Subject: 400 W servo motor with holding brake

Hello,

We build small assembly machines and need an AC servo motor with a holding brake and position feedback for their vertical axes. We expect to take 30,000 a year.

It runs from our 200 V three-phase drive: 400 W, 1.3 N m at 3000 rpm, 3.8 N m peak, 4500 rpm at most. It must hold the rated torque continuously in a 40 °C room, bolted to an aluminium plate of 250 x 250 x 6 mm. The shaft carries 245 N radially at the middle of its length and 98 N axially either way. We want 20,000 hours from the bearings at 3000 rpm.

With the power off, the brake must hold 1.3 N m. The drive always stops the shaft first. The brake's supply is 24 V and can sag by 10%. Feedback is 2500 pulses a turn, an index and three commutation signals, all differential, from 5 V.

The machine fixes these interfaces:
- 60 mm square flange, 50 h7 spigot 3 mm high, four M4 screws on a 70 mm circle
- shaft 14 h6, 30 mm long, with a 5 x 5 x 22 mm key and an M5 thread in its end
- plugs: 8-way power and 2-way brake, both at 3.81 mm pitch, and a 20-way hooded plug for the feedback

Motors stand side by side at 70 mm pitch. Behind the mounting face there are 175 mm, then a wall, so the leads must leave toward the shaft. They should be at least 150 mm long. Rigid parts may rise 45 mm above the shaft's axis. The axis carries the motor along, so please stay under 2.5 kg.

There is coolant mist and now and then a hose, so the body should reach IP65. The shaft end sits in a dry housing, and the plugs are in a closed duct; neither needs that rating.

Regards

---

**What the brief asks**

400 W at 3000 rpm is 400 / 314 = 1.27 N m, so 1.3 N m is the continuous case and 3.8 N m the peak. The other cases are 245 N on the shaft, a brake that closes without power, and heat with no fan.

**Decisions**

1. **Everything in line.** At 70 mm pitch there is no room beside the motor. From the mounting face back come a flange (20 mm), stator frame (56), brake housing (48.5) and encoder cap (30.5): 155 mm. The coil ends take their share of that length. In a distributed winding they cross each other and stand well out of the stack; coils on single teeth stay within 7.3 mm of it. I take twelve separately wound teeth and eight poles.

2. **Wind each tooth before the ring is closed.** The slot opening at the 31 mm bore is only 1.5 mm, which leaves a winding needle hardly any room in a one-piece ring. Open segments take 52 turns of 0.475 mm wire. Over the enamel that is 52 x 0.23 = 12 mm² in a 17.2 mm² coil side, 69% full. The segments lock by tongue and groove and are laser-welded at their backs.

3. **Torque from a 48 mm stack.** With a rotor radius of 15.1 mm, 1.3 N m asks a shear of 1.3 / (2π x 0.0151² x 0.048) = 19 kPa, and the peak 55 kPa. At 2.6 A the motor gives 0.5 N m/A, hence 0.29 V s/rad between lines, or 136 V at 4500 rpm. That leaves the 200 V drive a margin. The price is heat: 2.6 A in 0.177 mm² is 14.7 A/mm², and the cold copper loss is 3 x 2.6² x 2.5 Ω = 51 W.

4. **Smooth running.** Twelve teeth and eight poles cog 24 times a turn, every 15°. The magnets stand in two rows turned 7.5° against each other, half that period. Both rows use the same lamination; the second pack is turned over. Glass tape over the magnets leaves a 0.4 mm running gap.

5. **An extruded frame between castings.** The frame must carry the heat out and grip the core. A cast barrel with 1° of draft would lose 1 mm of its 3 mm side wall over 59.5 mm; a 6063 extrusion has no draft and conducts better than casting alloy. It is shrunk on with 0.07 to 0.13 mm of interference. The housings come to roughly 0.4 kg in aluminium. In cast iron they would weigh about 1.1 kg and take the motor past 2.5 kg.

6. **Bearings for the shaft load.** A 6202 sits in the flange and a 6001 in the brake housing, 112.6 mm apart. The front one carries 245 x 137.5 / 112.6 = 299 N. With 98 N axial and 40 N of preload its equivalent load is about 425 N. Against 7.65 kN that gives (7650 / 425)³ million turns, about 32,000 h at 3000 rpm. The front bearing is located both ways; the rear one floats under a wave washer. The C45 shaft is weakest at the sharp 14.3 mm circlip groove in front of the bearing: 245 N x 18.9 mm gives 16 MPa, or about 50 MPa with a notch factor of 3.

7. **Brake between rotor and rear bearing.** Behind the bearing, the brake's 28 mm would put the code disc 42 mm from the bearing's centre instead of 14, and any tilt of the shaft would move it three times as far. Six springs press an armature on a two-faced disc with 135 N. At a friction of 0.35 and a mean radius of 18.75 mm this holds 0.35 x 135 x 2 x 0.01875 = 1.8 N m. The coil opens a 0.2 mm gap. I estimate 240 N of pull at 120 °C and 21.6 V.

8. **Optical encoder with 1250 lines, doubled in the detector.** At 11 mm radius, 2500 lines would stand 28 µm apart; 1250 stand at 55 µm and allow a 1 mm gap to the glass. 4500 rpm gives 75 x 2500 = 187.5 kHz, and the detector is good for 400 kHz. A flat on the shaft, milled with the rotor's keyway, clocks the disc to the poles. Slots in the PPS base trim the rest.

9. **Seals and leads.** Each housing joint has a 1 mm O-ring squeezed by 0.22 mm. Both outlets sit on top and open toward the shaft. Wires are potted into watertight sleeves, and rubber grommets are squeezed round these by screwed covers. A pull on a lead ends in its cover. The power lead carries three phases, earth and two brake wires; the encoder lead carries seven pairs and a drain wire.

**Making, at 30,000 a year**

- Flange, brake housing, cap: die-cast A380, with seats and registers machined, then painted.
- Frame: sawn extrusion, bored and turned.
- Laminations: M400-50A, stamped and interlocked in a progressive die.
- Shaft: turned, milled, ground on its seats.
- Brake: sintered magnet body and hub; stamped armature, plate and disc core; pressed linings.
- Covers, bobbins, encoder base: moulded. Grommets: pressed nitrile.
- Bought: bearings, magnets, wire, circlips, O-rings, code disc, detector, plugs, screws.

**Assembly**

1. Wind the teeth, close and weld the ring, shrink on the frame, solder the phase board.
2. Build the rotor: packs, magnets, tape, brake hub; then the loose bore circlip and its shim, the front bearing and the shaft circlip.
3. Slide the flange over the front bearing, set the bore circlip, then guide the stator over the rotor.
4. Slide the finished brake onto its square hub in plain view. Only then press on the rear bearing, by its inner ring.
5. Connect earth, fit the brake housing, tighten four M3 x 80 tie screws and three brake screws.
6. Fit encoder base, disc and board, and trim the phase.
7. Fit the cap, grommets, leads and covers; crimp the plugs; test; fit the key.

For service, three screws free the cap, and the encoder's wires have a loop so that it lifts far enough to unplug them. The brake can't be changed without pulling the rear bearing.

**Check against the brief**

- Rated and peak torque, 4500 rpm: met by calculation, with 1.3 N m at 2.6 A, 3.8 N m at 8.3 A and 136 V of the 200 V at top speed; to be tested on the drive.
- Continuous duty at 40 °C: to be tested. I estimate 142 °C in the winding. Its wire is class F, 155 °C, but the PET slot liners and the FR4 phase board are good for only about 130 °C; both must change to class F materials, the liners to PEN film for instance. I estimate 102 °C in the cap, where the board's socket is rated to 105 °C and the nitrile seals are at their limit: the seals must become FKM, and the socket and its plug need a higher rating. This is the weakest point.
- Shaft loads: met, 50 MPa against roughly 250 MPa of fatigue strength for C45.
- 20,000 h: not shown yet. Rolling fatigue allows about 32,000 h by calculation, but beside so hot a cap the grease may fail first; its life is to be worked out with the bearings' maker and tested.
- Brake, 1.3 N m: 1.8 N m by calculation. With the gap worn to 0.3 mm it still holds if friction stays above 0.27; to be tested. The square hub leaves about 0.9° of play.
- Brake at 24 V less 10%: to be tested hot. At the worn gap I estimate 140 N of pull against 131 N of spring, a thin margin. The wear limit must be set below 0.3 mm.
- Feedback: met in pulses, index, commutation, speed and 5 V supply; the detector's figures must be confirmed from its data sheet. Differential outputs: missed, as the model has no line driver. Before release, differential drivers for the six signals must go into the encoder plug's hood. Still to be worked out with the plug's maker are the room behind the contacts, a way for the lead's wires to the drivers, and how both rows of contacts are soldered. On the encoder's own board the drivers would give off about 6 x 25 mA x 2.5 V = 0.4 W, which over its 27 cm² of surface at 12 W/m²K is about 12 K, and the socket has only 3 K left.
- Flange, shaft, plugs: met. 60 mm square, spigot 50 h7 x 3, four 4.5 mm holes for M4 screws on 70 mm; 14 h6 x 30, key 5 x 5 x 22, M5; 8 and 2 ways at 3.81 mm, 20 ways hooded.
- 70 mm pitch: met, 60 mm wide.
- 175 mm length: met, 155 mm.
- 45 mm above the axis: met, 40.6 mm at the power outlet.
- Leads: met, about 190 mm for the encoder and 240 mm for power, both leaving toward the shaft.
- 2.5 kg: met at 2.0 kg, to be confirmed on the scales.
- IP65 body: to be tested. The shaft has no oil seal, so both bearings are shielded and greased, with C3 play: plain ones would come without grease and stand open to dust, and rubbing seals would heat the cap further.

design.py (build123d, millimetres) builds the pieces and their assembly, and ends with product, the parts list, where each made piece names the folder of its shop programs. Its other words: bodies: what moves as one, the first standing still; joins: how the copies of a body hold; joints: a tree, each at 0 in the pose drawn; after: joints that move first; holds_by: the pair that keeps a setting, or hand, or load; stops: copies that meet at the end of a range; springs: their two ends; cables: drawn only; order: each copy with the way it comes from, and how far; show: about six seconds of the product at work; stands: false if it is held, hung or bolted down; mounted: what a wall, door or bench holds; in_place: wound, tied or threaded where it sits; yearly: how many are made in a year; spec: the ratings, loads, sizes and flows of such a product; drives: what moves each axis; tools: tool points with their payload; tolerances: datums, sizes and fits that matter, by piece. Part 1 of 3:

FILE: design.py
"""400 W AC servo motor with holding brake and optical encoder.

The motor's own frame: z runs back from the mounting face, y is up. Sizes that end in _AT are stations along z.
"""
import functools
import math

from build123d import *


# Standard faces: 60 mm servo flange, spigot 50 h7, PCD 70, shaft 14 h6, key DIN 6885
FLANGE, FLANGE_T, FLANGE_CORNER, FLANGE_BLEND = 60, 7, 3, 2.5
SPIGOT_D, SPIGOT_H = 50, 3
MOUNT_PCD, MOUNT_HOLE = 70, 4.5
SPOT_FACE_D, SPOT_FACE_AT = 9.2, FLANGE_T - 0.2  # seats for M4 heads and their washers
SHAFT_D, SHAFT_OUT = 14, 30
KEY_W, KEY_L, KEY_SEAT, KEY_AT, KEY_TURN = 5, 22, 3, -16, 215

# Shop allowances
STOCK, DRAFT, LEAD_IN, SLIP, PRESS, BOND = 0.5, 1.5, 0.4, 0.03, 0.025, 0.025
EDGE_BREAK, SHUT_OFF = 0.3, 4  # chamfer on edges that a hand meets; lean of faces on which a mould's halves shut
BEARING_FIT, KEY_FIT = 0.005, 0.02  # journals k5, keyway P9
JOURNAL_LIMITS, HUB_SEAT_LIMITS = (-0.004, 0.004), (-0.002, 0.006)  # on the sizes as drawn: k5, in bearings with C3 play, and r5
STATOR_SEAT_LIMITS = (-0.02, 0)  # the welded ring that goes into it is gauged to 0.02 either way
M2_CLEAR, M25_CLEAR, M3_CLEAR = 2.4, 2.9, 3.4
PITCH = {2: 0.4, 2.5: 0.45, 3: 0.5, 5: 0.8}

# Body: round sides, flat top and bottom, corners over the tie screws
FRAME_AT, HOUSING_AT, CAP_AT = 20, 76, 124.5
BODY_R, TIE_X, TIE_Y, TIE_CORNER = 29.5, 14, 26, 3.6
BODY_H = TIE_Y + TIE_CORNER
FACET_ANGLE = 45
COLLAR_GROWTH = 0.2
NOTCH_W, NOTCH_DEPTH, TIE_THREAD = 6, 3.5, 9
TIE_L, TIE_SHANK_D, TIE_ROLLED, TIE_HEAD, TIE_SOCKET = 80, 2.7, 12, (5.5, 3), (2.5, 1.6)
HOUSING_L, CAP_SEAM = CAP_AT - HOUSING_AT, 0.4  # the cap bears on its bosses, and its rim leaves an open seam
HOUSING_FRONT, HOUSING_REAR = (29.8, 30, 4, TIE_X), (29, 29.1, 9, 10.3)  # half width, half height, corner, half flat
CAP_ROWS = [  # station, half width, half height, corner, half flat, lift
    (-STOCK, *HOUSING_REAR, 0), (4.5, 28.8, 28.8, 9.5, 9.8, 0), (8.8, 28.6, 28.6, 10.2, 9.3, 0), (13.4, 28.4, 28.4, 11.3, 8.5, 0), (16.8, 28.1, 28, 12.5, 7.4, 0.1),
    (20.3, 27.3, 27, 13.5, 6.1, 0.5), (23.5, 26, 25.2, 14, 4.9, 1.4), (26.2, 24.2, 22.7, 13.8, 3.8, 2.7), (28.3, 21.8, 19.6, 12.8, 2.9, 4.1),
    (29.7, 18.8, 16.2, 11.2, 2.2, 5.3), (30.5, 15.2, 12.6, 9.2, 1.6, 6.2)]
CAP_ROOM = [  # station, half width, half height, lift
    (-1, 26.2, 26.2, 0), (4.5, 26, 26, 0), (8.5, 25.8, 25.8, 0), (12.5, 25.6, 25.6, 0), (16.5, 25.3, 25.3, 0.1), (19.7, 24.8, 24.6, 0.5),
    (22.5, 23.7, 23, 1.3), (24.8, 22.1, 20.8, 2.5), (26.6, 19.9, 18, 3.9), (27.7, 17.2, 14.9, 5), (28.3, 14, 11.6, 5.9)]

# Registers between the housings, each with an O-ring
FRONT_REGISTER_D, REAR_REGISTER_D, CAP_REGISTER_D, REGISTER_L, CAP_REGISTER_L = 53, 54, 53, 3.5, 5
REGISTER_PLAY, CAP_PLAY = 0.05, 0.15
CORD, GROOVE_DEPTH, GROOVE_W, GROOVE_FROM = 1, 0.78, 1.4, 0.8

# Flange: dished spigot, empty oil seal seat, bearing hub
DISH_D, DISH_AT, SEAL_SEAT_D, SEAL_SEAT_AT, PASSAGE_D = 44, -1.5, 28, 1.5, 16.5
HUB_D, HUB_AT, POCKET_D, POCKET_AT, RIBS, RIB_T, RIB_AT = 41, 18.7, 49.8, 4, 6, 1.8, 13
FRONT_BEARING, FRONT_BEARING_AT = (15, 35, 11, 21.4), 4.4  # 6202: bore, outside, width, inner ring
FRONT_SHOULDER_D, SHOULDER_RELIEF = 30, 1.4  # room for the shaft's circlip
BEARING_SHIM = (35 - SLIP, 25, 0.2)  # picked from 0.1 to 0.5 to take up the circlip's play; the bearing's own leaves under 0.2 of end float
COLLAR_AT = FRONT_BEARING_AT + FRONT_BEARING[2]
CIRCLIP_AT = COLLAR_AT + BEARING_SHIM[2]
CIRCLIP_D, CIRCLIP_T, CIRCLIP_SLOT, CIRCLIP_B, CIRCLIP_LUG, CIRCLIP_GAP, CIRCLIP_HOLE = 37, 1.5, 1.6, 3.4, 5.4, 6.8, 2.5  # DIN 472
CIRCLIP_SLOT_AT = CIRCLIP_AT + CIRCLIP_T - CIRCLIP_SLOT
CLIP_D, CLIP_T, CLIP_SLOT, CLIP_B, CLIP_LUG, CLIP_GAP, CLIP_HOLE = 14.3, 1, 1.1, 2.2, 3.6, 3.3, 1.7  # DIN 471
CLIP_AT = FRONT_BEARING_AT - CLIP_T

# Stator: 12 teeth, four coils in series; 2.5 ohm a phase; hot, it gives 1.3 N m at 2.6 A and 3.8 N m at 8.3 A
TEETH, SHEET, SHEETS, STACK_AT = 12, 0.5, 96, 27
STACK = SHEET * SHEETS
STACK_END = STACK_AT + STACK
STATOR_D, STATOR_BORE, FRAME_BORE, EXTRUDED_BORE = 53, 31, 50, 49
SHRINK = 0.09  # the frame goes on at 180 C; at 80 K rise 0.04 of this is left, which holds 80 N m
TOOTH_W, YOKE_X, SHOE_X, SHOE_SLOPE, SHOE_W, SLOT_CORNER = 4.2, 23.3, 16.8, 53, 6.6, 0.6
TONGUE_W, TONGUE_H, TONGUE_SLOPE, TONGUE_AT, WELD_GROOVE, BACK_NOTCH = 1.2, 0.5, 60, 25.1, 0.5, (0.5, 1)
LOCK_D, LOCK_H, TOOTH_LOCKS = 1, 0.25, [(18.7, 0), (21.6, 0)]  # half-sheared pegs, which the die clinches into the next sheet
PEG_SPOTS, PEG_W, PEG_L, PEG_HOLE = [(16.6, 0), (23.7, 0)], 0.9, 1.5, 1
LINER_T, LINER_SHOE_LEG, LINER_FLAP, FLAP_FOLD, FLAP_PLAY = 0.2, 2.2, 7.6, 0.4, 0.02
LINER_CUFF, LINER_WING, WING_Y = 2, 6.8, 3  # past the stack: the cuff laps the bobbin end, and the wing, from that y on, screens the end turns
TURNS, COIL_WIRE = 52, 0.475  # 0.541 over its enamel: 69% of a coil side's 17.2 mm2, in which 57 turns lie
COIL_IN, COIL_OUT, COIL_HALF = SHOE_X + LINER_T, YOKE_X - LINER_T, TOOTH_W / 2 + LINER_T
BOBBIN_FOOT_H, SADDLE_H, BOBBIN_END_R = LINER_CUFF + 0.4, 3, 24.5
INNER_CHEEK, OUTER_CHEEK = (6.8, 5.4), (8, 7.3)  # width, height
PIN_SPOTS, PIN_D, PIN_L, PIN_GRIP, PIN_HOLE, WRAP_H = [(16.2, 2), (16.2, -2)], 0.6, 6.5, 2.5, 0.8, 1
BOARD_T = 1.6
PHASE_BOARD_AT, PHASE_BOARD_D, PHASE_BOARD_BORE = STACK_END + OUTER_CHEEK[1], 49, 28
PIN_ANGLE = math.degrees(math.atan2(PIN_SPOTS[0][1], PIN_SPOTS[0][0]))
PHASE_TEETH, PHASE_PAD_R, PHASE_PAD_HOLE = (2, 3, 4), 19.3, 1.1
PHASE_PAD_ANGLES = [360 / TEETH * k + PIN_ANGLE for k in PHASE_TEETH]

# Rotor: 8 poles in two rows, 7.5 degrees apart against cogging
POLES, ROWS, ROW_SKEW = 8, 2, 7.5
ROW_SHEETS, ROW_L = SHEETS // ROWS, STACK / ROWS
CORE_D, CORE_SEAT_D, CORE_PLAY, CORE_RIB, CORE_LOCKS, CORE_LOCK_R = 23.8, 16, 0.05, (0.9, 0.5), 2, 10
CORE_KEY_W, CORE_KEY_PLAY, CORE_KEY_X, CORE_KEYWAY_X = 3, 0.06, 7.25, 7.1  # a key punched in each sheet, and its way in the shaft
MAGNET_T, MAGNET_EDGE, MAGNET_SPAN, MAGNET_L = 3, 2, 40, ROW_L - 0.4
ROTOR_D, BALANCE_D, BALANCE_T = 30.2, 29.5, 3
SHAFT_COLLAR_D, JOURNAL_AT, HUB_SEAT_D, NECK_D, JOURNAL_END, STUB_D, STUB_FIT, SHAFT_END = 19, 1.5, 15, 14, 128.8, 8, 0.01, 134
FLAT_X, FLAT_AT = 5, 127.2  # milled with the keyways, so that the code disc is clocked to the poles
NOSE_THREAD, STUB_THREAD, NOSE_SINK_D = (5, 10), (3, 6), 5.8  # size, depth

# Brake: six springs of 22.5 N on two faces at 18.8 mm hold 1.3 N m down to a friction of 0.26
# The coil, at 120 C and 21.6 V, pulls 240 N across the new gap and 140 N across 0.3, where the springs have 131 N left
BRAKE_D, BRAKE_L, BRAKE_BACK_AT, BRAKE_BORE, BRAKE_PILOT_L, BRAKE_GAP = 52, 19.6, 116.5, 14.8, 1.5, 0.2
BRAKE_GROOVE, BRAKE_GROOVE_DEPTH = (27, 41), 16
BRAKE_SCREW_R, BRAKE_SCREW_ANGLES, BRAKE_THREAD, SPACER_D, SPACER_BORE = (BRAKE_D + BRAKE_GROOVE[1]) / 4, (0, 120, 240), 8.2, 4.5, 2.7
SPRINGS, SPRING_START, SPRING_POCKET_D, SPRING_POCKET = 6, 30, 4, 13
SPRING_D, SPRING_WIRE, SPRING_COILS, SPRING_FREE, SPRING_FITTED = 3.8, 0.7, 13, 16.8, SPRING_POCKET + BRAKE_GAP
WIRE_WAY_ANGLE, WIRE_WAY_W, WIRE_NOTCH_W, WIRE_NOTCH_R = 60, 6, 8, 20.9
GUARD_X, GUARD_H, GUARD_L, GUARD_WALL, GUARD_DRAFT = 21.2, 4.4, 10, 0.8, 0.6
BOBBIN_WALL, BOBBIN_FLANGE, BOBBIN_PLAY = 0.9, 1.1, 0.1
BOBBIN_FILLET, BOBBIN_ROUND, BOBBIN_LUG_W, BOBBIN_LUG_L = 0.5, 1.4, WIRE_WAY_W - 1, 1
BOBBIN_L = BRAKE_GROOVE_DEPTH - 0.3
ARMATURE_T, ARMATURE_BORE, GUIDE_PLAY, PLATE_T, PLATE_BORE = 3.3, 15.8, 0.2, 1.8, 28
DISC_D, DISC_T, LINING_T, LINING_BORE, DISC_PLAY = 41, 1, 1.2, 34, 0.06  # 0.9 degrees of backlash in all
BRAKE_HUB_AF, BRAKE_HUB_CORNER, BRAKE_HUB_L, BRAKE_HUB_LAND = 20, 2.5, 6, 0.2
BRAKE_AT = BRAKE_BACK_AT - BRAKE_L
ARMATURE_AT = BRAKE_AT - BRAKE_GAP - ARMATURE_T
DISC_AT = ARMATURE_AT - LINING_T - DISC_T
PLATE_AT = DISC_AT - LINING_T - PLATE_T
SPACER_L = BRAKE_AT - PLATE_AT - PLATE_T  # ground in sets of three to suit the bonded disc, which sets the gap
BRAKE_HUB_AT, HUB_SEAT_END = ARMATURE_AT - 0.6 - BRAKE_HUB_L, BRAKE_AT - 2

# Brake housing inside, from its own front face
ROOM_D, ROOM_FLOOR_D, FLOOR_AT, BRAKE_ROOM_D, REAR_HUB_D, PAD_W, LIP_D = 53, 50.8, 49, BRAKE_D + 0.5, 34, 6, 22
PAD_AT, BACK_AT = BRAKE_BACK_AT - HOUSING_AT, HOUSING_L + CAP_REGISTER_L
REAR_BEARING, REAR_BEARING_AT = (12, 28, 8, 17.1), 118.5  # 6001
WAVE_D, WAVE_BORE, WAVE_T, WAVE_H, WAVE_BITE = 27.6, 23, 0.3, 1.4, 0.2  # 3 high when free, drawn into the lip that it presses
WAVE_AT = REAR_BEARING_AT + REAR_BEARING[2]
EARTH_R, EARTH_ANGLE, EARTH_RING_D, EARTH_T, EARTH_BARREL_D, EARTH_L = 21.5, 102, 5.5, 0.8, 2.8, 9

# Encoder: 1250 lines that the detector doubles to 2500 pulses, index and three commutation tracks
BASE_AT = HOUSING_AT + BACK_AT
BASE_T, BASE_BORE, BASE_PILOT_L, BASE_WALL, BASE_WALL_H = 2, 15, 1.2, (31.4, 34.4), 9
BASE_SCREW_R, BASE_SCREW_ANGLES, BASE_SWING, BASE_EAR_R = 20.5, (90, 210, 330), 3, 3  # key, flat and fixtures set the phase within 2 degrees, the slots finely
POST_R, POST_ANGLES, POST_D, POST_PILOT, POST_PILOT_L = 19.3, (60, 180, 300), 4.4, 1.75, 7
DOWEL_R, DOWEL_ANGLES, DOWEL_POST_D, DOWEL_D, DOWEL_HOLE = 18, (120, 240), 3, 1.5, 1.6
OPTICS_R, OPTICS_GAP, EMITTER_D, EMITTER_H, EMITTER_PITCH, EMITTER_LEAD = 11, 1, 4.7, 4.2, 2, 4.2
CODE_DISC_AT, CODE_DISC_D, CODE_DISC_BORE, CODE_DISC_T = 136.5, 26, 11.6, 1
CODE_DISC_PLAY, DISC_LAND_D, DISC_GLUE = 0.25, 13, 0.2  # the glass is free in its bore, and a bed of elastic glue lets the hub grow under it
DISC_HUB_AT, DISC_HUB_D, DISC_HUB_FLANGE_D, DISC_HUB_FLANGE_T, DISC_HUB_END, LUG_L = 129, 14, 16, 1.5, 137.7, 1.5
DETECTOR = (5, 5, 0.9)  # QFN-32
DISC_HUB_FLOOR = SHAFT_END - DISC_HUB_AT
ENCODER_BOARD_AT, ENCODER_BOARD_D, BOARD_BORE, BOARD_HOLE, WIRE_HOLE = CODE_DISC_AT + CODE_DISC_T + OPTICS_GAP + DETECTOR[2], 46, 8, 2.4, 0.7
POST_H = ENCODER_BOARD_AT - BASE_AT
BOSS_NOTCH_W, DRIVER_NOTCH_W = 10.2, 5.7
EMITTER_PAD_R = 18.3
SOCKET, SOCKET_Y, SOCKET_PINS, SOCKET_PITCH, PLUG_OUT = (22, 4.05, 4.25), 8.2, 15, 1.25, 2  # JST GH
CAP_SCREW_R, CAP_SCREW_ANGLES, CAP_BOSS_D, CAP_BOSS_TAPER, CAP_SEAT, CAP_BORE_D = 21.5, (30, 150, 270), 5.6, 4.5, 16.5, 5.4
CAP_WASHER, EARTH_WASHER = (5, 2.6, 0.5), (6, 3.2, 0.4)  # outside, bore, thickness

# Cable outlets
HOOD_R, HOOD_WALL, EAR_X, EAR_R, EAR_T, EAR_L = 6, 1.4, 8.6, 2.8, 2, 8
OUTLET_THREAD, EAR_RIM, EAR_SEAT_D = (2, 5), 0.7, 4.2
POWER_NOSE_AT, POWER_SCREW_AT, POWER_WELL_AT, POWER_WELL_D, COLLAR_BORE, COLLAR_L = 68, 80, 84, 10, 8.6, 1.5
POWER_LEAD_D, POWER_LEAD_Y, POWER_EAR_Y, POWER_FOOT_Y, POWER_GRIP_L, SQUEEZE = 8, 34.6, 34, 31, 7, 0.2
PEDESTAL_AT, SIGNAL_SCREW_AT, SIGNAL_WELL_AT, PEDESTAL_Y, PEDESTAL_FOOT_Y = 137.5, 141.5, 148, 33.3, 18
SIGNAL_LEAD_D, SIGNAL_GRIP_L, SLEEVE_BORE, BOOT_WALL, BOOT_L = 7, 5, 5.8, 0.4, 14
TROUGH_W, TROUGH_Y, TROUGH_NOSE_AT, TROUGH_NOSE_Y, TROUGH_FLARE = 17, 29.3, 125, 32.5, 2.5
BOOT_NECK_L = 4.5
PAD_SQUEEZE, GASKET_T, POTTING_L = 0.25, 1.1, 5
POTTING_HEAD, HOOD_LIP, LIP_PLAY = (9, 1.2), 0.8, 0.15  # a pull on a lead goes from this head through the grommet to the cover's lip
POWER_WIRE_D, BRAKE_WIRE_D, PAIR_D, EMITTER_WIRE_D = 1.4, 1.2, 1.2, 0.6
WIRE_PITCH, PAIR_PITCH = POWER_WIRE_D + 0.1, PAIR_D + 0.1
LOOP_Y = -7.5  # the encoder's wires turn back here, so that the cap lifts far enough to unplug them

POWER_PATH = [(-54, 0, 67), (-38, 0, 72.3), (-23.5, 3, 77), (-9.5, 8.5, 79), (3, 13.5, 77.5), (16.5, 20, 73), (31.5, 24, 65.5), (46.5, 21, 56), (61.5, 13, 44), (74, 3, 31), (80.5, -8.5, 20.5)]
POWER_BOOT_HEADING = (0.25, -0.7, -0.67)
SIGNAL_PATH = [(-127, 0, 64.3), (-112, 2.5, 67), (-93.5, 7, 70), (-75, 11, 71.7), (-57, 13, 71), (-42, 13.5, 67.8), (-26.5, 13, 64.6), (-11, 11.5, 64.5), (4.5, 11.5, 67), (19, 12.5, 70), (33.5, 16.5, 70.4)]
POWER_PLUG, POWER_PLUG_PLACE, PLUG_PITCH, PLUG_WAYS = (20, 32, 7), ((50.5, -50, 7), (0, 0, 5)), 3.81, 8
BRAKE_PLUG, BRAKE_PLUG_PLACE = (20, 10, 7), ((36.5, -33, 0), (0, 0, -14))
HOOD, HOOD_NECK, HOOD_TAPER, HOOD_PLACE = (40, 36, 17), 22, 17, ((57.7, 22, 62.9), (-21.5, 24, 12))

UP = (Align.CENTER, Align.CENTER, Align.MIN)
DOWN = (Align.CENTER, Align.CENTER, Align.MAX)
TIE_SPOTS = [(sx * TIE_X, sy * TIE_Y) for sy in (1, -1) for sx in (1, -1)]


def polar(r, angle):
    return r * math.cos(math.radians(angle)), r * math.sin(math.radians(angle))


def spots(r, angles):
    return [polar(r, a) for a in angles]


def lean(depth, angle=DRAFT):
    return depth * math.tan(math.radians(angle))


def level(y):
    """The plane at height y, seen from above: its x is the piece's x, its y the piece's -z."""
    return Plane((0, y, 0), x_dir=(1, 0, 0), z_dir=(0, 1, 0))


def figure(points, plane=Plane.XZ):
    """A closed outline; a third number rounds that corner. On XZ it is the half section (r, z) of a round piece."""
    with BuildSketch() as sketch:
        with BuildLine():
            Polyline([p[:2] for p in points], close=True)
        make_face()
        for x, y, radius in (p for p in points if len(p) > 2):
            fillet(sketch.vertices().sort_by_distance((x, y, 0))[0], radius)
    face = sketch.face()
    return plane * (face if face.normal_at().Z > 0 else -face)


def bore_cut(profile):
    return figure([(0, profile[0][1]), *profile, (0, profile[-1][1])])


def outside_cut(profile):
    return figure([(FLANGE, profile[0][1]), *profile, (FLANGE, profile[-1][1])])


def body_section(z, half_w, half_h, corner, flat, lift=0):
    """Round sides, joined by tangents to the corners of a flat top and bottom."""
    side = min(half_w, half_h)
    shift, high = half_w - side, half_h - corner
    normal = math.degrees(math.atan2(high, flat) - math.acos((side - corner) / math.hypot(flat, high)))
    px, py = Vector(shift, 0) + Vector(polar(side, normal)), Vector(shift + flat, high) + Vector(polar(corner, normal))
    with BuildSketch() as sketch:
        with BuildLine():
            for s in (1, -1):
                ThreePointArc((s * px.X, -s * px.Y), (s * half_w, 0), (s * px.X, s * px.Y))
                Line((s * px.X, s * px.Y), (s * py.X, s * py.Y))
                RadiusArc((s * py.X, s * py.Y), (s * (shift + flat), s * half_h), -corner)
                Line((s * (shift + flat), s * half_h), (-s * (shift + flat), s * half_h))
                RadiusArc((-s * (shift + flat), s * half_h), (-s * py.X, s * py.Y), -corner)
                Line((-s * py.X, s * py.Y), (-s * px.X, s * px.Y))
        make_face()
    return Pos(0, lift, z) * sketch.face()


def frame_section():
    """The extrusion: a tube with a faceted block on top and bottom."""
    crease = Vector(polar(BODY_R, FACET_ANGLE))
    reach = crease - Vector(TIE_X, TIE_Y)
    normal = math.degrees(math.atan2(reach.Y, reach.X) + math.acos(TIE_CORNER / reach.length))
    top_x = crease.X - (BODY_H - crease.Y) * math.tan(math.radians(normal))
    half = [(crease.X, crease.Y), (top_x, BODY_H, TIE_CORNER), (-top_x, BODY_H, TIE_CORNER), (-crease.X, crease.Y)]
    with BuildSketch() as sketch:
        Circle(BODY_R)
        add(figure(half + [(-p[0], -p[1], *p[2:]) for p in half], Plane.XY))
        Circle(EXTRUDED_BORE / 2, mode=Mode.SUBTRACT)
        with Locations(TIE_SPOTS):
            Circle(M3_CLEAR / 2, mode=Mode.SUBTRACT)
    return sketch.face()


def register(d, z, length=REGISTER_L, play=REGISTER_PLAY):
    """Half section of a spigot that stands on a face at z, from the face to its tip."""
    r, tip = (d - play) / 2, z + length
    return [(r, z), (r, tip - LEAD_IN), (r - LEAD_IN, tip)]


def groove(d, z):
    """Half section of the O-ring groove in such a spigot."""
    r, a = d / 2 - GROOVE_DEPTH, z + GROOVE_FROM
    return [(r, a), (r, a + GROOVE_W)]


def mouth(d, z=0):
    """Half section of a bore's lead-in."""
    return [(d / 2 + LEAD_IN, z), (d / 2, z + LEAD_IN)]


# Turned faces of the housings, as half sections
FLANGE_FRONT = [(SPIGOT_D / 2 - LEAD_IN, -SPIGOT_H), (SPIGOT_D / 2, LEAD_IN - SPIGOT_H), (SPIGOT_D / 2, 0)]
FLANGE_BACK = register(FRONT_REGISTER_D, FRAME_AT)
FLANGE_BORE = [(FRONT_BEARING[1] / 2 + LEAD_IN, HUB_AT), (FRONT_BEARING[1] / 2, HUB_AT - LEAD_IN), (FRONT_BEARING[1] / 2, FRONT_BEARING_AT),
               (PASSAGE_D / 2, FRONT_BEARING_AT), (PASSAGE_D / 2, SEAL_SEAT_AT - STOCK)]
FRAME_L = HOUSING_AT - FRAME_AT
FRAME_INSIDE = [*mouth(STATOR_D), (STATOR_D / 2, STACK_END - FRAME_AT), (FRAME_BORE / 2, STACK_END - FRAME_AT), (FRAME_BORE / 2, FRAME_L + REGISTER_L + STOCK)]
FRAME_BACK = register(REAR_REGISTER_D, FRAME_L)
HOUSING_INSIDE = [*mouth(REAR_REGISTER_D), (REAR_REGISTER_D / 2, REGISTER_L + STOCK), (BRAKE_ROOM_D / 2, REGISTER_L + STOCK), (BRAKE_ROOM_D / 2, PAD_AT),
                  *mouth(REAR_BEARING[1], PAD_AT), (REAR_BEARING[1] / 2, WAVE_AT + WAVE_H - HOUSING_AT), (LIP_D / 2, WAVE_AT + WAVE_H - HOUSING_AT), (LIP_D / 2, BACK_AT + 2 * STOCK)]
HOUSING_BACK, HOUSING_GROOVE = register(CAP_REGISTER_D, HOUSING_L, CAP_REGISTER_L, CAP_PLAY), groove(CAP_REGISTER_D, BACK_AT - REGISTER_L)
CAP_INSIDE = [*mouth(CAP_REGISTER_D, CAP_SEAM), (CAP_REGISTER_D / 2, CAP_REGISTER_L), (CAP_SCREW_R - CAP_BOSS_D, CAP_REGISTER_L)]
SHAFT_STEPS = [  # diameter, station where it ends
    (SHAFT_D, JOURNAL_AT), (FRONT_BEARING[0] + BEARING_FIT, COLLAR_AT), (SHAFT_COLLAR_D, STACK_AT - BALANCE_T), (CORE_SEAT_D - CORE_PLAY, BRAKE_HUB_AT),
    (HUB_SEAT_D + PRESS, HUB_SEAT_END), (NECK_D, REAR_BEARING_AT), (REAR_BEARING[0] + BEARING_FIT, JOURNAL_END), (STUB_D - STUB_FIT, SHAFT_END)]
DISC_SPIGOT_R = CODE_DISC_BORE / 2 - CODE_DISC_PLAY
DISC_HUB_OUTSIDE = [(r, z - DISC_HUB_AT) for r, z in [
    (DISC_HUB_D / 2, DISC_HUB_AT - LUG_L), (DISC_HUB_D / 2, CODE_DISC_AT - DISC_HUB_FLANGE_T), (DISC_HUB_FLANGE_D / 2, CODE_DISC_AT - DISC_HUB_FLANGE_T),
    (DISC_HUB_FLANGE_D / 2, CODE_DISC_AT - DISC_GLUE), (DISC_LAND_D / 2, CODE_DISC_AT - DISC_GLUE), (DISC_LAND_D / 2, CODE_DISC_AT), (DISC_SPIGOT_R, CODE_DISC_AT),
    (DISC_SPIGOT_R, DISC_HUB_END - LEAD_IN), (DISC_SPIGOT_R - LEAD_IN, DISC_HUB_END)]]
DISC_HUB_INSIDE = [(STUB_D / 2 + LEAD_IN, -LUG_L), *mouth(STUB_D), (STUB_D / 2, DISC_HUB_FLOOR), (M3_CLEAR / 2, DISC_HUB_FLOOR), (M3_CLEAR / 2, DISC_HUB_END - DISC_HUB_AT)]


def shaft_profile():
    """Half section from nose to stub; each seat has a lead-in on the side that parts come from, and a low step is all lead-in."""
    points, start = [], -SHAFT_OUT
    radii = [0, *(d / 2 for d, _ in SHAFT_STEPS), 0]
    for before, r, after, (_, end) in zip(radii, radii[1:], radii[2:], SHAFT_STEPS):
        front, back = (step if step < 1.5 * LEAD_IN else LEAD_IN for step in (r - before, r - after))
        points += [(r - front, start), (r, start + front)] if end <= COLLAR_AT else [(r, start)]
        points += [(r, end - back), (r - back, end)] if end > STACK_AT and end != REAR_BEARING_AT else [(r, end)]
        start = end
    return [p for p, last in zip(points, [(0, 0), *points]) if math.dist(p, last) > SLIP]


def tapped_hole(d, depth):
    """Half section of a blind thread with its tap drill, from z = 0 inward."""
    core, drilled = (d - PITCH[d]) / 2, depth + 3 * PITCH[d]
    return [(0, 0), (d / 2, 0), (d / 2, depth), (core, depth), (core, drilled), (0, drilled + lean(core, 20))]


def thread_cutter(d, depth):
    with BuildPart() as cutter:
        revolve(figure(tapped_hole(d, depth)), Axis.Z)
    return cutter.part


# ---------------------------------------------------------------- housings

def cored_hole(d, start, meet, end):
    """The cast lead for a clearance hole: two pins that meet."""
    r = d / 2 - 0.25
    with BuildPart() as pins:
        revolve(bore_cut([(r, start), (r - lean(meet - start), meet), (r, end)]), Axis.Z)
    return pins.part


@functools.cache
def flange_casting():
    """As cast, with stock on mounting face, spigots and bearing seat."""
    tip, bore = FRAME_AT + REGISTER_L + STOCK, FRONT_BEARING[1] / 2 - LEAD_IN
    relief = FRONT_BEARING_AT - SHOULDER_RELIEF
    with BuildPart() as casting:
        with BuildSketch(Plane.XY.offset(-STOCK)):
            Rectangle(MOUNT_PCD, MOUNT_PCD)
        extrude(amount=FLANGE_T + STOCK)
        loft([body_section(z, BODY_R + g, BODY_H + g, TIE_CORNER + g, TIE_X) for z, g in ((FLANGE_T, COLLAR_GROWTH), (FRAME_AT + STOCK, 0))], ruled=True)
        fillet([e for e in casting.edges().filter_by_position(Axis.Z, FLANGE_T - 0.01, FLANGE_T + 0.01) if e.length < FLANGE], FLANGE_BLEND)
        with BuildSketch(Plane.XY.offset(-STOCK)):
            RectangleRounded(FLANGE, FLANGE, FLANGE_CORNER)
        extrude(amount=tip, taper=0.9, mode=Mode.INTERSECT)
        revolve(bore_cut([(SPIGOT_D / 2 + STOCK - lean(SPIGOT_H), -SPIGOT_H), (SPIGOT_D / 2 + STOCK, -STOCK)]), Axis.Z)
        revolve(bore_cut([(FRONT_REGISTER_D / 2 + STOCK, FRAME_AT + STOCK), (FRONT_REGISTER_D / 2 + STOCK - lean(REGISTER_L), tip)]), Axis.Z)
        revolve(bore_cut([  # from the dish through the bearing seat and over the hub
            (DISH_D / 2 + 0.4, -SPIGOT_H), (DISH_D / 2, DISH_AT, 0.8), (SEAL_SEAT_D / 2 + 0.3, DISH_AT, 0.5), (SEAL_SEAT_D / 2, SEAL_SEAT_AT, 0.8),
            (PASSAGE_D / 2 - 0.7, SEAL_SEAT_AT), (PASSAGE_D / 2 - STOCK, relief), (FRONT_SHOULDER_D / 2 - STOCK, relief, 0.5), (FRONT_SHOULDER_D / 2, FRONT_BEARING_AT + STOCK),
            (bore - lean(CIRCLIP_AT), FRONT_BEARING_AT + STOCK, 0.8), (bore, HUB_AT), (HUB_D / 2, HUB_AT), (HUB_D / 2 + lean(HUB_AT - POCKET_AT), POCKET_AT, 1),
            (POCKET_D / 2 - lean(tip - POCKET_AT), POCKET_AT, 1), (POCKET_D / 2, tip)]), Axis.Z, mode=Mode.SUBTRACT)
        with BuildSketch(Plane.XY.offset(RIB_AT)):
            with PolarLocations((HUB_D + POCKET_D) / 4, RIBS):
                Rectangle(POCKET_D / 2 - HUB_D / 2 + 2, RIB_T)
        extrude(amount=POCKET_AT - RIB_AT - 1, taper=-DRAFT)
        with Locations(TIE_SPOTS):
            add(cored_hole(M3_CLEAR, -STOCK, FRAME_AT / 2, FRAME_AT + STOCK), mode=Mode.SUBTRACT)
    return casting.part


def make_flange():
    with BuildPart() as flange:
        add(flange_casting())
        revolve(outside_cut(FLANGE_FRONT), Axis.Z, mode=Mode.SUBTRACT)
        revolve(outside_cut(FLANGE_BACK), Axis.Z, mode=Mode.SUBTRACT)
        revolve(outside_cut(groove(FRONT_REGISTER_D, FRAME_AT)), Axis.Z, mode=Mode.SUBTRACT)
        split(bisect_by=Plane.XY.offset(FRAME_AT + REGISTER_L), keep=Keep.BOTTOM)
        revolve(bore_cut(FLANGE_BORE), Axis.Z, mode=Mode.SUBTRACT)
        with Locations((0, 0, CIRCLIP_SLOT_AT)):
            Cylinder(CIRCLIP_D / 2, CIRCLIP_SLOT, align=UP, mode=Mode.SUBTRACT)
        with BuildSketch():
            with PolarLocations(MOUNT_PCD / 2, 4, 45):
                Circle(MOUNT_HOLE / 2)
            with Locations(TIE_SPOTS):
                Circle(M3_CLEAR / 2)
        extrude(amount=FRAME_AT, mode=Mode.SUBTRACT)
        with BuildSketch(Plane.XY.offset(SPOT_FACE_AT)), PolarLocations(MOUNT_PCD / 2, 4, 45):
            Circle(SPOT_FACE_D / 2)
        extrude(amount=FRAME_AT, mode=Mode.SUBTRACT)
        with BuildSketch():  # notches for the heads of the tie screws
            with Locations([(x, y + math.copysign(NOTCH_W / 2, y)) for x, y in TIE_SPOTS]):
                SlotCenterToCenter(NOTCH_W, NOTCH_W, rotation=90)
        extrude(amount=NOTCH_DEPTH, mode=Mode.SUBTRACT)
        mounting_face = flange.faces().filter_by(Plane.XY).filter_by_position(Axis.Z, -SLIP, SLIP)[0]
        chamfer(mounting_face.outer_wire().edges(), EDGE_BREAK)
    return flange.part


def make_frame():
    with BuildPart() as frame:
        extrude(frame_section(), amount=FRAME_L + REGISTER_L, dir=(0, 0, 1))
        revolve(bore_cut(FRAME_INSIDE), Axis.Z, mode=Mode.SUBTRACT)
        revolve(outside_cut(FRAME_BACK), Axis.Z, mode=Mode.SUBTRACT)
        revolve(outside_cut(groove(REAR_REGISTER_D, FRAME_L)), Axis.Z, mode=Mode.SUBTRACT)
    return frame.part


OUTLET_SEAT_W = 2 * HOOD_R + 0.4


@functools.cache
def housing_casting():
    """As cast, with stock on both faces, the bores, the brake's pads and the outlet's posts."""
    back, seat, post_w = BACK_AT + STOCK, WAVE_AT + WAVE_H - HOUSING_AT - STOCK, EAR_X + EAR_R - OUTLET_SEAT_W / 2
    bore = REAR_BEARING[1] / 2 - LEAD_IN
    with BuildPart() as casting:
        loft([body_section(-STOCK, *HOUSING_FRONT), body_section(HOUSING_L + STOCK, *HOUSING_REAR)], ruled=True)
        revolve(bore_cut([(CAP_REGISTER_D / 2 + STOCK, HOUSING_L + STOCK), (CAP_REGISTER_D / 2 + STOCK - lean(CAP_REGISTER_L), back)]), Axis.Z)
        with BuildSketch(Plane.XY.offset(-STOCK)):  # posts for the outlet's screws
            with Locations([(s * (EAR_X + EAR_R - post_w / 2 - STOCK / 2), POWER_EAR_Y + STOCK) for s in (1, -1)]):
                Rectangle(post_w + STOCK, POWER_EAR_Y - TIE_Y - 1, align=(Align.CENTER, Align.MAX))
        extrude(amount=EAR_L + STOCK, taper=1)
        revolve(bore_cut([
            (ROOM_D / 2, -STOCK), (ROOM_FLOOR_D / 2, FLOOR_AT, 0.8), (REAR_HUB_D / 2 + lean(FLOOR_AT - PAD_AT, 2), FLOOR_AT, 0.8), (REAR_HUB_D / 2, PAD_AT - STOCK),
            (bore, PAD_AT - STOCK), (bore - lean(seat - PAD_AT, 2), seat, 0.8), (LIP_D / 2 - STOCK, seat), (LIP_D / 2 - 0.7, back)]), Axis.Z, mode=Mode.SUBTRACT)
        with BuildSketch(Plane.XY.offset(PAD_AT - STOCK)):  # pads under the brake
            with PolarLocations((REAR_HUB_D + ROOM_D) / 4 - 1, len(BRAKE_SCREW_ANGLES), BRAKE_SCREW_ANGLES[0]):
                Rectangle((ROOM_D - REAR_HUB_D) / 2 + 1, PAD_W)
        extrude(amount=FLOOR_AT - PAD_AT + 1, taper=-2)
        with Locations(spots(BRAKE_SCREW_R, BRAKE_SCREW_ANGLES)):
            add(cored_hole(M25_CLEAR, PAD_AT - STOCK, FLOOR_AT + LEAD_IN, back), mode=Mode.SUBTRACT)
    return casting.part


def make_brake_housing():
    well, screw = POWER_WELL_AT - HOUSING_AT, POWER_SCREW_AT - HOUSING_AT
    with BuildPart() as housing:
        add(housing_casting())
        split(bisect_by=Plane.XY, keep=Keep.TOP)
        split(bisect_by=Plane.XY.offset(BACK_AT), keep=Keep.BOTTOM)
        split(bisect_by=level(POWER_EAR_Y), keep=Keep.BOTTOM)
        revolve(bore_cut(HOUSING_INSIDE), Axis.Z, mode=Mode.SUBTRACT)
        revolve(outside_cut(HOUSING_BACK), Axis.Z, mode=Mode.SUBTRACT)
        revolve(outside_cut(HOUSING_GROOVE), Axis.Z, mode=Mode.SUBTRACT)
        with Locations(TIE_SPOTS):
            add(thread_cutter(3, TIE_THREAD), mode=Mode.SUBTRACT)
        with BuildSketch(Plane.XY.offset(BACK_AT)):
            with Locations(spots(BRAKE_SCREW_R, BRAKE_SCREW_ANGLES)):
                Circle(M25_CLEAR / 2)
            with Locations(spots(CAP_SCREW_R, CAP_SCREW_ANGLES) + spots(BASE_SCREW_R, BASE_SCREW_ANGLES)):
                Circle(2.5 / 2)
            with Locations(polar(EARTH_R, EARTH_ANGLE)):
                Circle(3 / 2)
        extrude(amount=PAD_AT - BACK_AT, mode=Mode.SUBTRACT)
        with BuildSketch(level(BODY_H)):  # seat of the grommet, flush with the frame
            SlotCenterToCenter(2 * well, OUTLET_SEAT_W, rotation=90)
        extrude(amount=POWER_EAR_Y - BODY_H, mode=Mode.SUBTRACT)
        with Locations(level(BODY_H)), Locations((0, -well)):
            Cylinder(POWER_WELL_D / 2, BODY_H - ROOM_FLOOR_D / 2 + 1, align=DOWN, mode=Mode.SUBTRACT)
        with Locations([Location((s * EAR_X, POWER_EAR_Y, screw), (90, 0, 0)) for s in (1, -1)]):
            add(thread_cutter(*OUTLET_THREAD), mode=Mode.SUBTRACT)
    return housing.part


@functools.cache
def cap_dome():
    with BuildPart() as dome:
        loft([body_section(*row) for row in CAP_ROWS])
    return dome.part


@functools.cache
def cap_room():
    """The hollow of the cap, less the three screw bosses."""
    with BuildPart() as room:
        for z, half_w, half_h, lift in CAP_ROOM:
            with BuildSketch(Plane.XY.offset(z)), Locations((0, lift)):
                Ellipse(half_w + 0.01, half_h)
        loft()
        with BuildSketch(Plane.XY.offset(CAP_REGISTER_L - STOCK)):
            with PolarLocations(CAP_SCREW_R + CAP_BOSS_D, len(CAP_SCREW_ANGLES), CAP_SCREW_ANGLES[0]):
                SlotCenterToCenter(2 * CAP_BOSS_D, CAP_BOSS_D)
        extrude(amount=CAP_ROWS[-1][0], taper=-CAP_BOSS_TAPER, mode=Mode.SUBTRACT)
    return room.part


@functools.cache
def cap_pedestal():
    """Pedestal of the encoder outlet, with the pad of its trough."""
    front, well, top = PEDESTAL_AT - CAP_AT, SIGNAL_WELL_AT - CAP_AT, PEDESTAL_Y + STOCK
    with BuildPart() as pedestal:
        with BuildSketch(level(top)):
            with Locations((0, -well + HOOD_R / 4)):
                SlotCenterToCenter(HOOD_R / 2, 2 * HOOD_R, rotation=90)
        extrude(amount=PEDESTAL_FOOT_Y - top, taper=-DRAFT)
        with BuildSketch(level(top)), Locations((0, -front - EAR_L / 2)):
            RectangleRounded(2 * (EAR_X + EAR_R), EAR_L, 1)
        extrude(amount=PEDESTAL_FOOT_Y - top, taper=-DRAFT)
        with BuildSketch(level(TROUGH_Y)), Locations((0, STOCK)):
            Rectangle(TROUGH_W + 0.6, front + 2, align=(Align.CENTER, Align.MAX))
        extrude(amount=-3)
    return pedestal.part


@functools.cache
def cap_well():
    """The way of the encoder wires: a half-round bed for grommet and potting, then down into the cap."""
    r, well, top = HOOD_R - HOOD_WALL, SIGNAL_WELL_AT - CAP_AT, PEDESTAL_Y + STOCK
    with BuildPart() as way:
        with BuildSketch(level(top + 1)), Locations((0, -well)):
            Circle(r - 0.2)
        extrude(amount=PEDESTAL_FOOT_Y - top - 1, taper=2)
        with BuildSketch(Plane.XY.offset(PEDESTAL_AT - CAP_AT - 1)), Locations((0, PEDESTAL_Y)):
            Circle(r)
            Rectangle(2 * r, r, align=(Align.CENTER, Align.MIN))
        extrude(amount=SIGNAL_WELL_AT - PEDESTAL_AT - 1.5)
    return way.part


def cap_counterbores():
    with BuildPart() as bores:
        with BuildSketch(Plane.XY.offset(CAP_SEAT)), Locations(spots(CAP_SCREW_R, CAP_SCREW_ANGLES)):
            Circle(CAP_BORE_D / 2)
        extrude(amount=CAP_ROWS[-1][0] - CAP_SEAT, taper=-DRAFT)
    return bores.part


@functools.cache
def cap_casting():
    with BuildPart() as casting:
        add(cap_dome())
        add(cap_pedestal())
        add(cap_room(), mode=Mode.SUBTRACT)
        add(cap_well(), mode=Mode.SUBTRACT)
        add(cap_counterbores(), mode=Mode.SUBTRACT)
    return casting.part


def make_encoder_cap():
    with BuildPart() as cap:
        add(cap_casting())
        split(bisect_by=Plane.XY.offset(CAP_SEAM), keep=Keep.TOP)
        split(bisect_by=level(PEDESTAL_Y), keep=Keep.BOTTOM)
        revolve(bore_cut(CAP_INSIDE), Axis.Z, mode=Mode.SUBTRACT)
        with Locations(spots(CAP_SCREW_R, CAP_SCREW_ANGLES)):
            Cylinder(M25_CLEAR / 2, CAP_SEAT, align=UP, mode=Mode.SUBTRACT)
        with Locations([Location((s * EAR_X, PEDESTAL_Y, SIGNAL_SCREW_AT - CAP_AT), (90, 0, 0)) for s in (1, -1)]):
            add(thread_cutter(*OUTLET_THREAD), mode=Mode.SUBTRACT)
    return cap.part


def tie_screw_profile(thread_d):
    """Half section from the tip to the top of the head; the shank stays at the size of the rolled thread's blank."""
    head_r, head_h = TIE_HEAD[0] / 2, TIE_HEAD[1]
    tip = [(thread_d / 2 - 0.3, -TIE_L), (thread_d / 2, 0.3 - TIE_L)]
    rolled = [(thread_d / 2, TIE_ROLLED - TIE_L), (TIE_SHANK_D / 2, TIE_ROLLED - TIE_L)] if thread_d > TIE_SHANK_D else []
    return [*tip, *rolled, (TIE_SHANK_D / 2, 0), (head_r, 0), (head_r, head_h - 0.3), (head_r - 0.3, head_h)]


def make_tie_screw():
    with BuildPart() as screw:
        revolve(bore_cut(tie_screw_profile(3)), Axis.Z)
        with BuildSketch(Plane.XY.offset(TIE_HEAD[1])):
            RegularPolygon(TIE_SOCKET[0] / 2, 6, major_radius=False)
        extrude(amount=-TIE_SOCKET[1], mode=Mode.SUBTRACT)
    return screw.part


# ---------------------------------------------------------------- outlets (origin: the lead's axis, over the well)

def hood(r, length, foot):
    """A half-round tunnel toward -z with a domed back, on walls that reach down by foot."""
    with BuildPart() as tunnel:
        with BuildSketch(Plane.XY) as arch:
            Circle(r)
            Rectangle(2 * r, r, align=(Align.CENTER, Align.MAX), mode=Mode.SUBTRACT)
            if foot:
                Rectangle(2 * r, foot, align=(Align.CENTER, Align.MAX))
        extrude(amount=-length)
        revolve(arch.face().split(Plane.YZ), -Axis.Y, 180)
    return tunnel.part


def shut_off(y, z):
    """The plane across the lead through that place, leaning back from the vertical; it faces the well."""
    return Plane((0, y, z), x_dir=(1, 0, 0), z_dir=(0, -lean(1, SHUT_OFF), 1))


def ears(y, z):
    """Two lugs with rounded rims, in which the screw heads are sunk."""
    with BuildPart() as lugs:
        with BuildSketch(level(y)), Locations((0, -z)):
            RectangleRounded(2 * (EAR_X + EAR_R), EAR_L - 1, EAR_R)
        extrude(amount=EAR_T + EAR_RIM)
        fillet(lugs.faces().sort_by(Axis.Y)[-1].edges(), 0.5)
        with Locations(level(y + EAR_T + EAR_RIM)), Locations([(s * EAR_X, -z) for s in (1, -1)]):
            CounterBoreHole(M2_CLEAR / 2, EAR_SEAT_D / 2, EAR_RIM)
    return lugs.part


POWER_HOOD_L = POWER_WELL_AT - POWER_NOSE_AT


def power_outlet_room():
    foot = POWER_LEAD_Y - POWER_FOOT_Y
    with BuildPart() as room:
        add(hood(HOOD_R - HOOD_WALL, POWER_HOOD_L - HOOD_LIP, foot))
        add(hood(POWER_LEAD_D / 2 + LIP_PLAY, POWER_HOOD_L + 1, foot))
    return room.part


def make_power_outlet():
    foot = POWER_LEAD_Y - POWER_FOOT_Y
    with BuildPart() as cover:
        add(hood(HOOD_R, POWER_HOOD_L, foot))
        add(ears(POWER_EAR_Y - POWER_LEAD_Y, POWER_SCREW_AT - POWER_WELL_AT))
        add(power_outlet_room(), mode=Mode.SUBTRACT)
    return cover.part


def make_power_grommet():
    """A pad under the cover's rim, a collar that lines the well, and a block that the cover squeezes round the lead."""
    bottom, r = BODY_H - POWER_LEAD_Y, HOOD_R - HOOD_WALL + SQUEEZE
    with BuildPart() as grommet:
        with BuildSketch(level(bottom)):
            Circle(HOOD_R)
            Rectangle(2 * HOOD_R, POWER_HOOD_L, align=(Align.CENTER, Align.MIN))
            Circle(COLLAR_BORE / 2, mode=Mode.SUBTRACT)
        extrude(amount=POWER_FOOT_Y - BODY_H + PAD_SQUEEZE)
        with BuildSketch(level(bottom)):
            Circle(POWER_WELL_D / 2 + SQUEEZE)
            Circle(COLLAR_BORE / 2, mode=Mode.SUBTRACT)
        extrude(amount=-COLLAR_L)
        with BuildSketch(Plane.XY.offset(HOOD_LIP - POWER_HOOD_L)):
            Circle(r)
            Rectangle(2 * r, -bottom, align=(Align.CENTER, Align.MAX))
        extrude(amount=POWER_GRIP_L - HOOD_LIP)
        Cylinder(POWER_LEAD_D / 2, POWER_HOOD_L, align=DOWN, mode=Mode.SUBTRACT)
    return grommet.part


SIGNAL_HOOD_L = SIGNAL_WELL_AT - PEDESTAL_AT
TROUGH_FLOOR, TROUGH_BACK, TROUGH_THROAT = TROUGH_Y - PEDESTAL_Y, -SIGNAL_HOOD_L - 0.3, -SIGNAL_HOOD_L - 2


def hood_plan(r):
    """What the encoder's hood covers of the pedestal, out to that radius."""
    with BuildSketch() as plan:
        Circle(r)
        Rectangle(2 * r, SIGNAL_HOOD_L, align=(Align.CENTER, Align.MIN))
    return level(0) * plan.face()


def signal_outlet_room():
    with BuildPart() as room:
        extrude(hood_plan(HOOD_R), amount=GASKET_T - PAD_SQUEEZE)
        add(hood(HOOD_R - HOOD_WALL, 1 - TROUGH_THROAT, 0))
        with Locations((0, 0, -SIGNAL_HOOD_L - HOOD_LIP)):
            add(ring(2 * HOOD_R + 1, SIGNAL_LEAD_D + 2 * LIP_PLAY, HOOD_LIP), mode=Mode.SUBTRACT)
        with Locations((0, 0, -SIGNAL_HOOD_L)):
            Box(2 * (HOOD_R - HOOD_WALL), -TROUGH_FLOOR, 1 - TROUGH_THROAT - SIGNAL_HOOD_L, align=(Align.CENTER, Align.MAX, Align.MAX))
        split(bisect_by=shut_off(EAR_T, TROUGH_THROAT), keep=Keep.TOP)  # the window between hood and trough leans
    return room.part


def make_signal_outlet():
    """A hood over the pedestal, and in front of it a flared trough that keeps the lead from kinking."""
    nose, floor = TROUGH_NOSE_AT - SIGNAL_WELL_AT, TROUGH_FLOOR
    with BuildPart() as cover:
        side = [(nose, floor), (TROUGH_BACK + lean(floor, SHUT_OFF), floor), (TROUGH_BACK, 0), (-SIGNAL_HOOD_L + 1, 0), (-SIGNAL_HOOD_L + 1, EAR_T), (TROUGH_BACK - 1.1, EAR_T), (nose + 0.1, TROUGH_NOSE_Y - PEDESTAL_Y, 0.6)]
        extrude(figure(side, Plane.ZY), amount=TROUGH_W, both=True)
        with BuildSketch(Plane.XY.offset(nose)), Locations((0, floor)):
            Trapezoid(TROUGH_W, HOOD_R + 1, 90 - DRAFT, align=(Align.CENTER, Align.MIN))
        extrude(amount=-nose, mode=Mode.INTERSECT)
        for z, r in ((nose, SIGNAL_LEAD_D / 2 + 2 * TROUGH_FLARE), (TROUGH_THROAT, SIGNAL_LEAD_D / 2 + 0.6)):
            with BuildSketch(Plane.XY.offset(z)), Locations((0, floor + 0.8 + r)):
                Circle(r)
        loft(mode=Mode.SUBTRACT)
        add(hood(HOOD_R, SIGNAL_HOOD_L + HOOD_LIP, 0))
        add(ears(0, SIGNAL_SCREW_AT - SIGNAL_WELL_AT))
        add(signal_outlet_room(), mode=Mode.SUBTRACT)
    return cover.part


def make_signal_grommet():
    """A bush round the lead, and a gasket under the hood's rim."""
    with BuildPart() as grommet:
        extrude(hood_plan(HOOD_R), amount=GASKET_T)
        extrude(hood_plan(HOOD_R - HOOD_WALL), amount=GASKET_T, mode=Mode.SUBTRACT)
        with BuildSketch(Plane.XY.offset(-SIGNAL_HOOD_L)):
            Circle(HOOD_R - HOOD_WALL + SQUEEZE)
            Circle(SIGNAL_LEAD_D / 2, mode=Mode.SUBTRACT)
        extrude(amount=SIGNAL_GRIP_L)
    return grommet.part

# ---------------------------------------------------------------- stator (a tooth lies along +x)

def stator_sheet():
    """Tooth, shoe and a twelfth of the yoke, with a tongue on one side, its groove on the other, and room for the weld at both."""
    half, r = 180 / TEETH, (STATOR_D + SHRINK) / 2
    shoe = (SHOE_X - (SHOE_W - TOOTH_W) / 2 / math.tan(math.radians(SHOE_SLOPE)), SHOE_W / 2)
    side = [(STATOR_BORE / 2 - 1, SHOE_W / 2), shoe, (SHOE_X, TOOTH_W / 2, SLOT_CORNER), (YOKE_X, TOOTH_W / 2, SLOT_CORNER), (YOKE_X, lean(YOKE_X, half)), polar(STATOR_D, half)]
    with BuildSketch() as sheet:
        add(figure(side + [(p[0], -p[1], *p[2:]) for p in reversed(side)], Plane.XY))
        Circle(r, mode=Mode.INTERSECT)
        Circle(STATOR_BORE / 2, mode=Mode.SUBTRACT)
        for side, mode in ((half, Mode.ADD), (-half, Mode.SUBTRACT)):
            with PolarLocations(TONGUE_AT, 1, side):
                Trapezoid(TONGUE_W, TONGUE_H, TONGUE_SLOPE, align=(Align.CENTER, Align.MIN), mode=mode)
        with PolarLocations(r, 2, -half, 2 * half, endpoint=True):
            Rectangle(WELD_GROOVE, WELD_GROOVE, rotation=45, mode=Mode.SUBTRACT)
        with Locations((r, 0)):  # for the fixture that clocks the core to the frame
            Rectangle(2 * BACK_NOTCH[0], BACK_NOTCH[1], mode=Mode.SUBTRACT)
        with Locations(PEG_SPOTS):
            Rectangle(PEG_HOLE, PEG_HOLE, mode=Mode.SUBTRACT)
    return sheet.face()


def lamination(sheet, locks, last=False):
    """A sheet with a peg above and a pit below at each lock; the last of a pack is pierced there, so that the packs part in the die."""
    with BuildPart() as part:
        extrude(sheet, amount=SHEET, dir=(0, 0, 1))
        with Locations(locks):
            if not last:
                Cylinder(LOCK_D / 2, SHEET + LOCK_H, align=UP)
            Cylinder(LOCK_D / 2, SHEET if last else LOCK_H, align=UP, mode=Mode.SUBTRACT)
    return part.part


def make_stator_lamination():
    return lamination(stator_sheet(), TOOTH_LOCKS)


def make_stator_end_lamination():
    return lamination(stator_sheet(), TOOTH_LOCKS, last=True)


def liner_path():
    """The liner's outer face: along shoe, flank and yoke, then back down the middle of the slot; a third number is a fold's radius."""
    half = 180 / TEETH
    root, fold = Vector(SHOE_X, TOOTH_W / 2), Vector(YOKE_X, lean(YOKE_X, half) - FLAP_PLAY)
    tip, end = root + Vector(polar(LINER_SHOE_LEG, 180 - SHOE_SLOPE)), fold - Vector(polar(LINER_FLAP, half))
    return [(tip.X, tip.Y), (root.X, root.Y, SLOT_CORNER), (YOKE_X, root.Y, SLOT_CORNER), (fold.X, fold.Y, FLAP_FOLD), (end.X, end.Y)]


def film(path):
    """The section of a film that lies on the left of the path."""
    ways = [(Vector(b[:2]) - Vector(a[:2])).normalized() for a, b in zip(path, path[1:])]
    lefts = [Vector(-way.Y, way.X) for way in ways]
    inside = [Vector(p[:2]) + (a + b) * (LINER_T / (1 + a.dot(b))) for p, a, b in zip(path, [lefts[0], *lefts], [*lefts, lefts[-1]])]
    return figure(path + [(q.X, q.Y, *(r - LINER_T for r in p[2:])) for p, q in zip(path, inside)][::-1], Plane.XY)


def make_slot_liner():
    """Polyester film round one side of a coil, centred on the stack. Its flap is folded shut after winding, and parts the phases."""
    path = liner_path()
    with BuildPart() as liner:
        extrude(film(path), amount=STACK / 2 + LINER_CUFF, both=True)
        extrude(film([(YOKE_X, WING_Y), *path[-2:]]), amount=STACK / 2 + LINER_WING, both=True)
    return liner.part


def make_bobbin_end():
    """A foot of the tooth's outline for the liners to lap, a saddle, and two cheeks; the inner one holds the terminal pins."""
    with BuildPart() as bobbin:
        with BuildSketch():
            add(stator_sheet().without_holes())
            Circle(BOBBIN_END_R, mode=Mode.INTERSECT)
            Rectangle(STATOR_D, OUTER_CHEEK[0], mode=Mode.INTERSECT)
        extrude(amount=BOBBIN_FOOT_H)
        with Locations(((SHOE_X + YOKE_X) / 2, 0)):
            Box(YOKE_X - SHOE_X + 0.4, TOOTH_W, SADDLE_H, align=UP)
        fillet(bobbin.edges().filter_by(Axis.X).group_by(Axis.Z)[-1], SADDLE_H - BOBBIN_FOOT_H - 0.05)
        with BuildSketch(Plane.XY.offset(BOBBIN_FOOT_H)):
            Rectangle(COIL_IN, INNER_CHEEK[0], align=(Align.MIN, Align.CENTER))
            Circle(STATOR_BORE / 2, mode=Mode.SUBTRACT)
        extrude(amount=INNER_CHEEK[1] - BOBBIN_FOOT_H, taper=0.6)
        with BuildSketch(Plane.XY.offset(BOBBIN_FOOT_H)):
            Circle(BOBBIN_END_R)
            with Locations((YOKE_X, 0)):
                Rectangle(YOKE_X, OUTER_CHEEK[0], align=(Align.MIN, Align.CENTER), mode=Mode.INTERSECT)
        extrude(amount=OUTER_CHEEK[1] - BOBBIN_FOOT_H, taper=0.6)
        with Locations(PEG_SPOTS):
            Box(PEG_W, PEG_W, PEG_L, align=DOWN)
        with Locations([(*p, INNER_CHEEK[1]) for p in PIN_SPOTS]):
            Cylinder(PIN_D / 2, PIN_GRIP, align=DOWN, mode=Mode.SUBTRACT)
    return bobbin.part


def make_terminal_pin():
    # Its foot has a fine knurl that cuts into a hole of the pin's own size, so the cheek isn't stretched; drawn plain
    with BuildPart() as pin:
        Cylinder(PIN_D / 2, PIN_L, align=UP)
        chamfer(pin.faces().sort_by(Axis.Z)[-1].edges(), PIN_D / 3)
    return pin.part


def make_coil():
    """The winding of one tooth, centred on the stack, with its two ends wrapped round the pins."""
    length, corner, wraps_at = STACK + 2 * SADDLE_H, SADDLE_H - BOBBIN_FOOT_H + LINER_T, STACK / 2 + INNER_CHEEK[1]
    with BuildPart() as coil:
        for x in (COIL_IN, COIL_OUT):
            build = lean(x, 180 / TEETH) - LINER_T - 2 * FLAP_PLAY - COIL_HALF
            with BuildSketch(Plane.YZ.offset(x)):
                RectangleRounded(2 * (COIL_HALF + build), length + 2 * build, corner + build)
        loft(ruled=True)
        with BuildSketch(Plane.YZ):
            RectangleRounded(2 * COIL_HALF, length, corner)
        extrude(amount=YOKE_X, mode=Mode.SUBTRACT)
        for side in (Rot(), Rot(180, 0, 0)):  # the wire lies in the liners' folds
            add(side * make_slot_liner(), mode=Mode.SUBTRACT)
        with Locations([(*p, wraps_at) for p in PIN_SPOTS]):
            add(ring(PIN_D + 2 * COIL_WIRE, PIN_D, WRAP_H))
        with Locations([Location((x + PIN_D / 2 + 0.1, y, wraps_at + WRAP_H / 2), (0, 110, 0)) for x, y in PIN_SPOTS]):
            Cylinder(COIL_WIRE / 2, 3, align=UP)
    return coil.part


BOARD_PINS = [(Rot(0, 0, 360 / TEETH * k) * Pos(*p)).position for k in range(TEETH) for p in PIN_SPOTS]


def make_phase_board():
    with BuildPart() as board:
        with BuildSketch():
            Circle(PHASE_BOARD_D / 2)
            Circle(PHASE_BOARD_BORE / 2, mode=Mode.SUBTRACT)
            with Locations(BOARD_PINS):
                Circle(PIN_HOLE / 2, mode=Mode.SUBTRACT)
            with Locations(spots(PHASE_PAD_R, PHASE_PAD_ANGLES)):
                Circle(PHASE_PAD_HOLE / 2, mode=Mode.SUBTRACT)
        extrude(amount=BOARD_T)
    return board.part


# ---------------------------------------------------------------- rotor

def make_shaft():
    with BuildPart() as shaft:
        revolve(bore_cut(shaft_profile()), Axis.Z)
        with BuildSketch(Plane.YZ.offset(SHAFT_D / 2 - KEY_SEAT)), Locations((0, KEY_AT)):
            SlotOverall(KEY_L, KEY_W - KEY_FIT, rotation=90)
        extrude(amount=KEY_SEAT, mode=Mode.SUBTRACT)
        with BuildSketch(Plane.YZ.offset(CORE_KEYWAY_X)), Locations((0, (STACK_AT + HUB_SEAT_END) / 2)):
            SlotCenterToCenter(HUB_SEAT_END - STACK_AT, CORE_KEY_W, rotation=90)
        extrude(amount=KEY_SEAT, mode=Mode.SUBTRACT)
        with Locations((FLAT_X, 0, FLAT_AT)):
            Box(NECK_D, NECK_D, SHAFT_END - FLAT_AT, align=(Align.MIN, Align.CENTER, Align.MIN), mode=Mode.SUBTRACT)
        with Locations((0, 0, FRONT_BEARING_AT - CLIP_SLOT)):
            add(ring(SHAFT_COLLAR_D, CLIP_D, CLIP_SLOT), mode=Mode.SUBTRACT)
        with Locations((0, 0, -SHAFT_OUT)):
            add(thread_cutter(*NOSE_THREAD), mode=Mode.SUBTRACT)
            Cone(NOSE_SINK_D / 2, 0, lean(NOSE_SINK_D / 2, 60), align=UP, mode=Mode.SUBTRACT)
        with Locations(Location((0, 0, SHAFT_END), (180, 0, 0))):
            add(thread_cutter(*STUB_THREAD), mode=Mode.SUBTRACT)
    return shaft.part
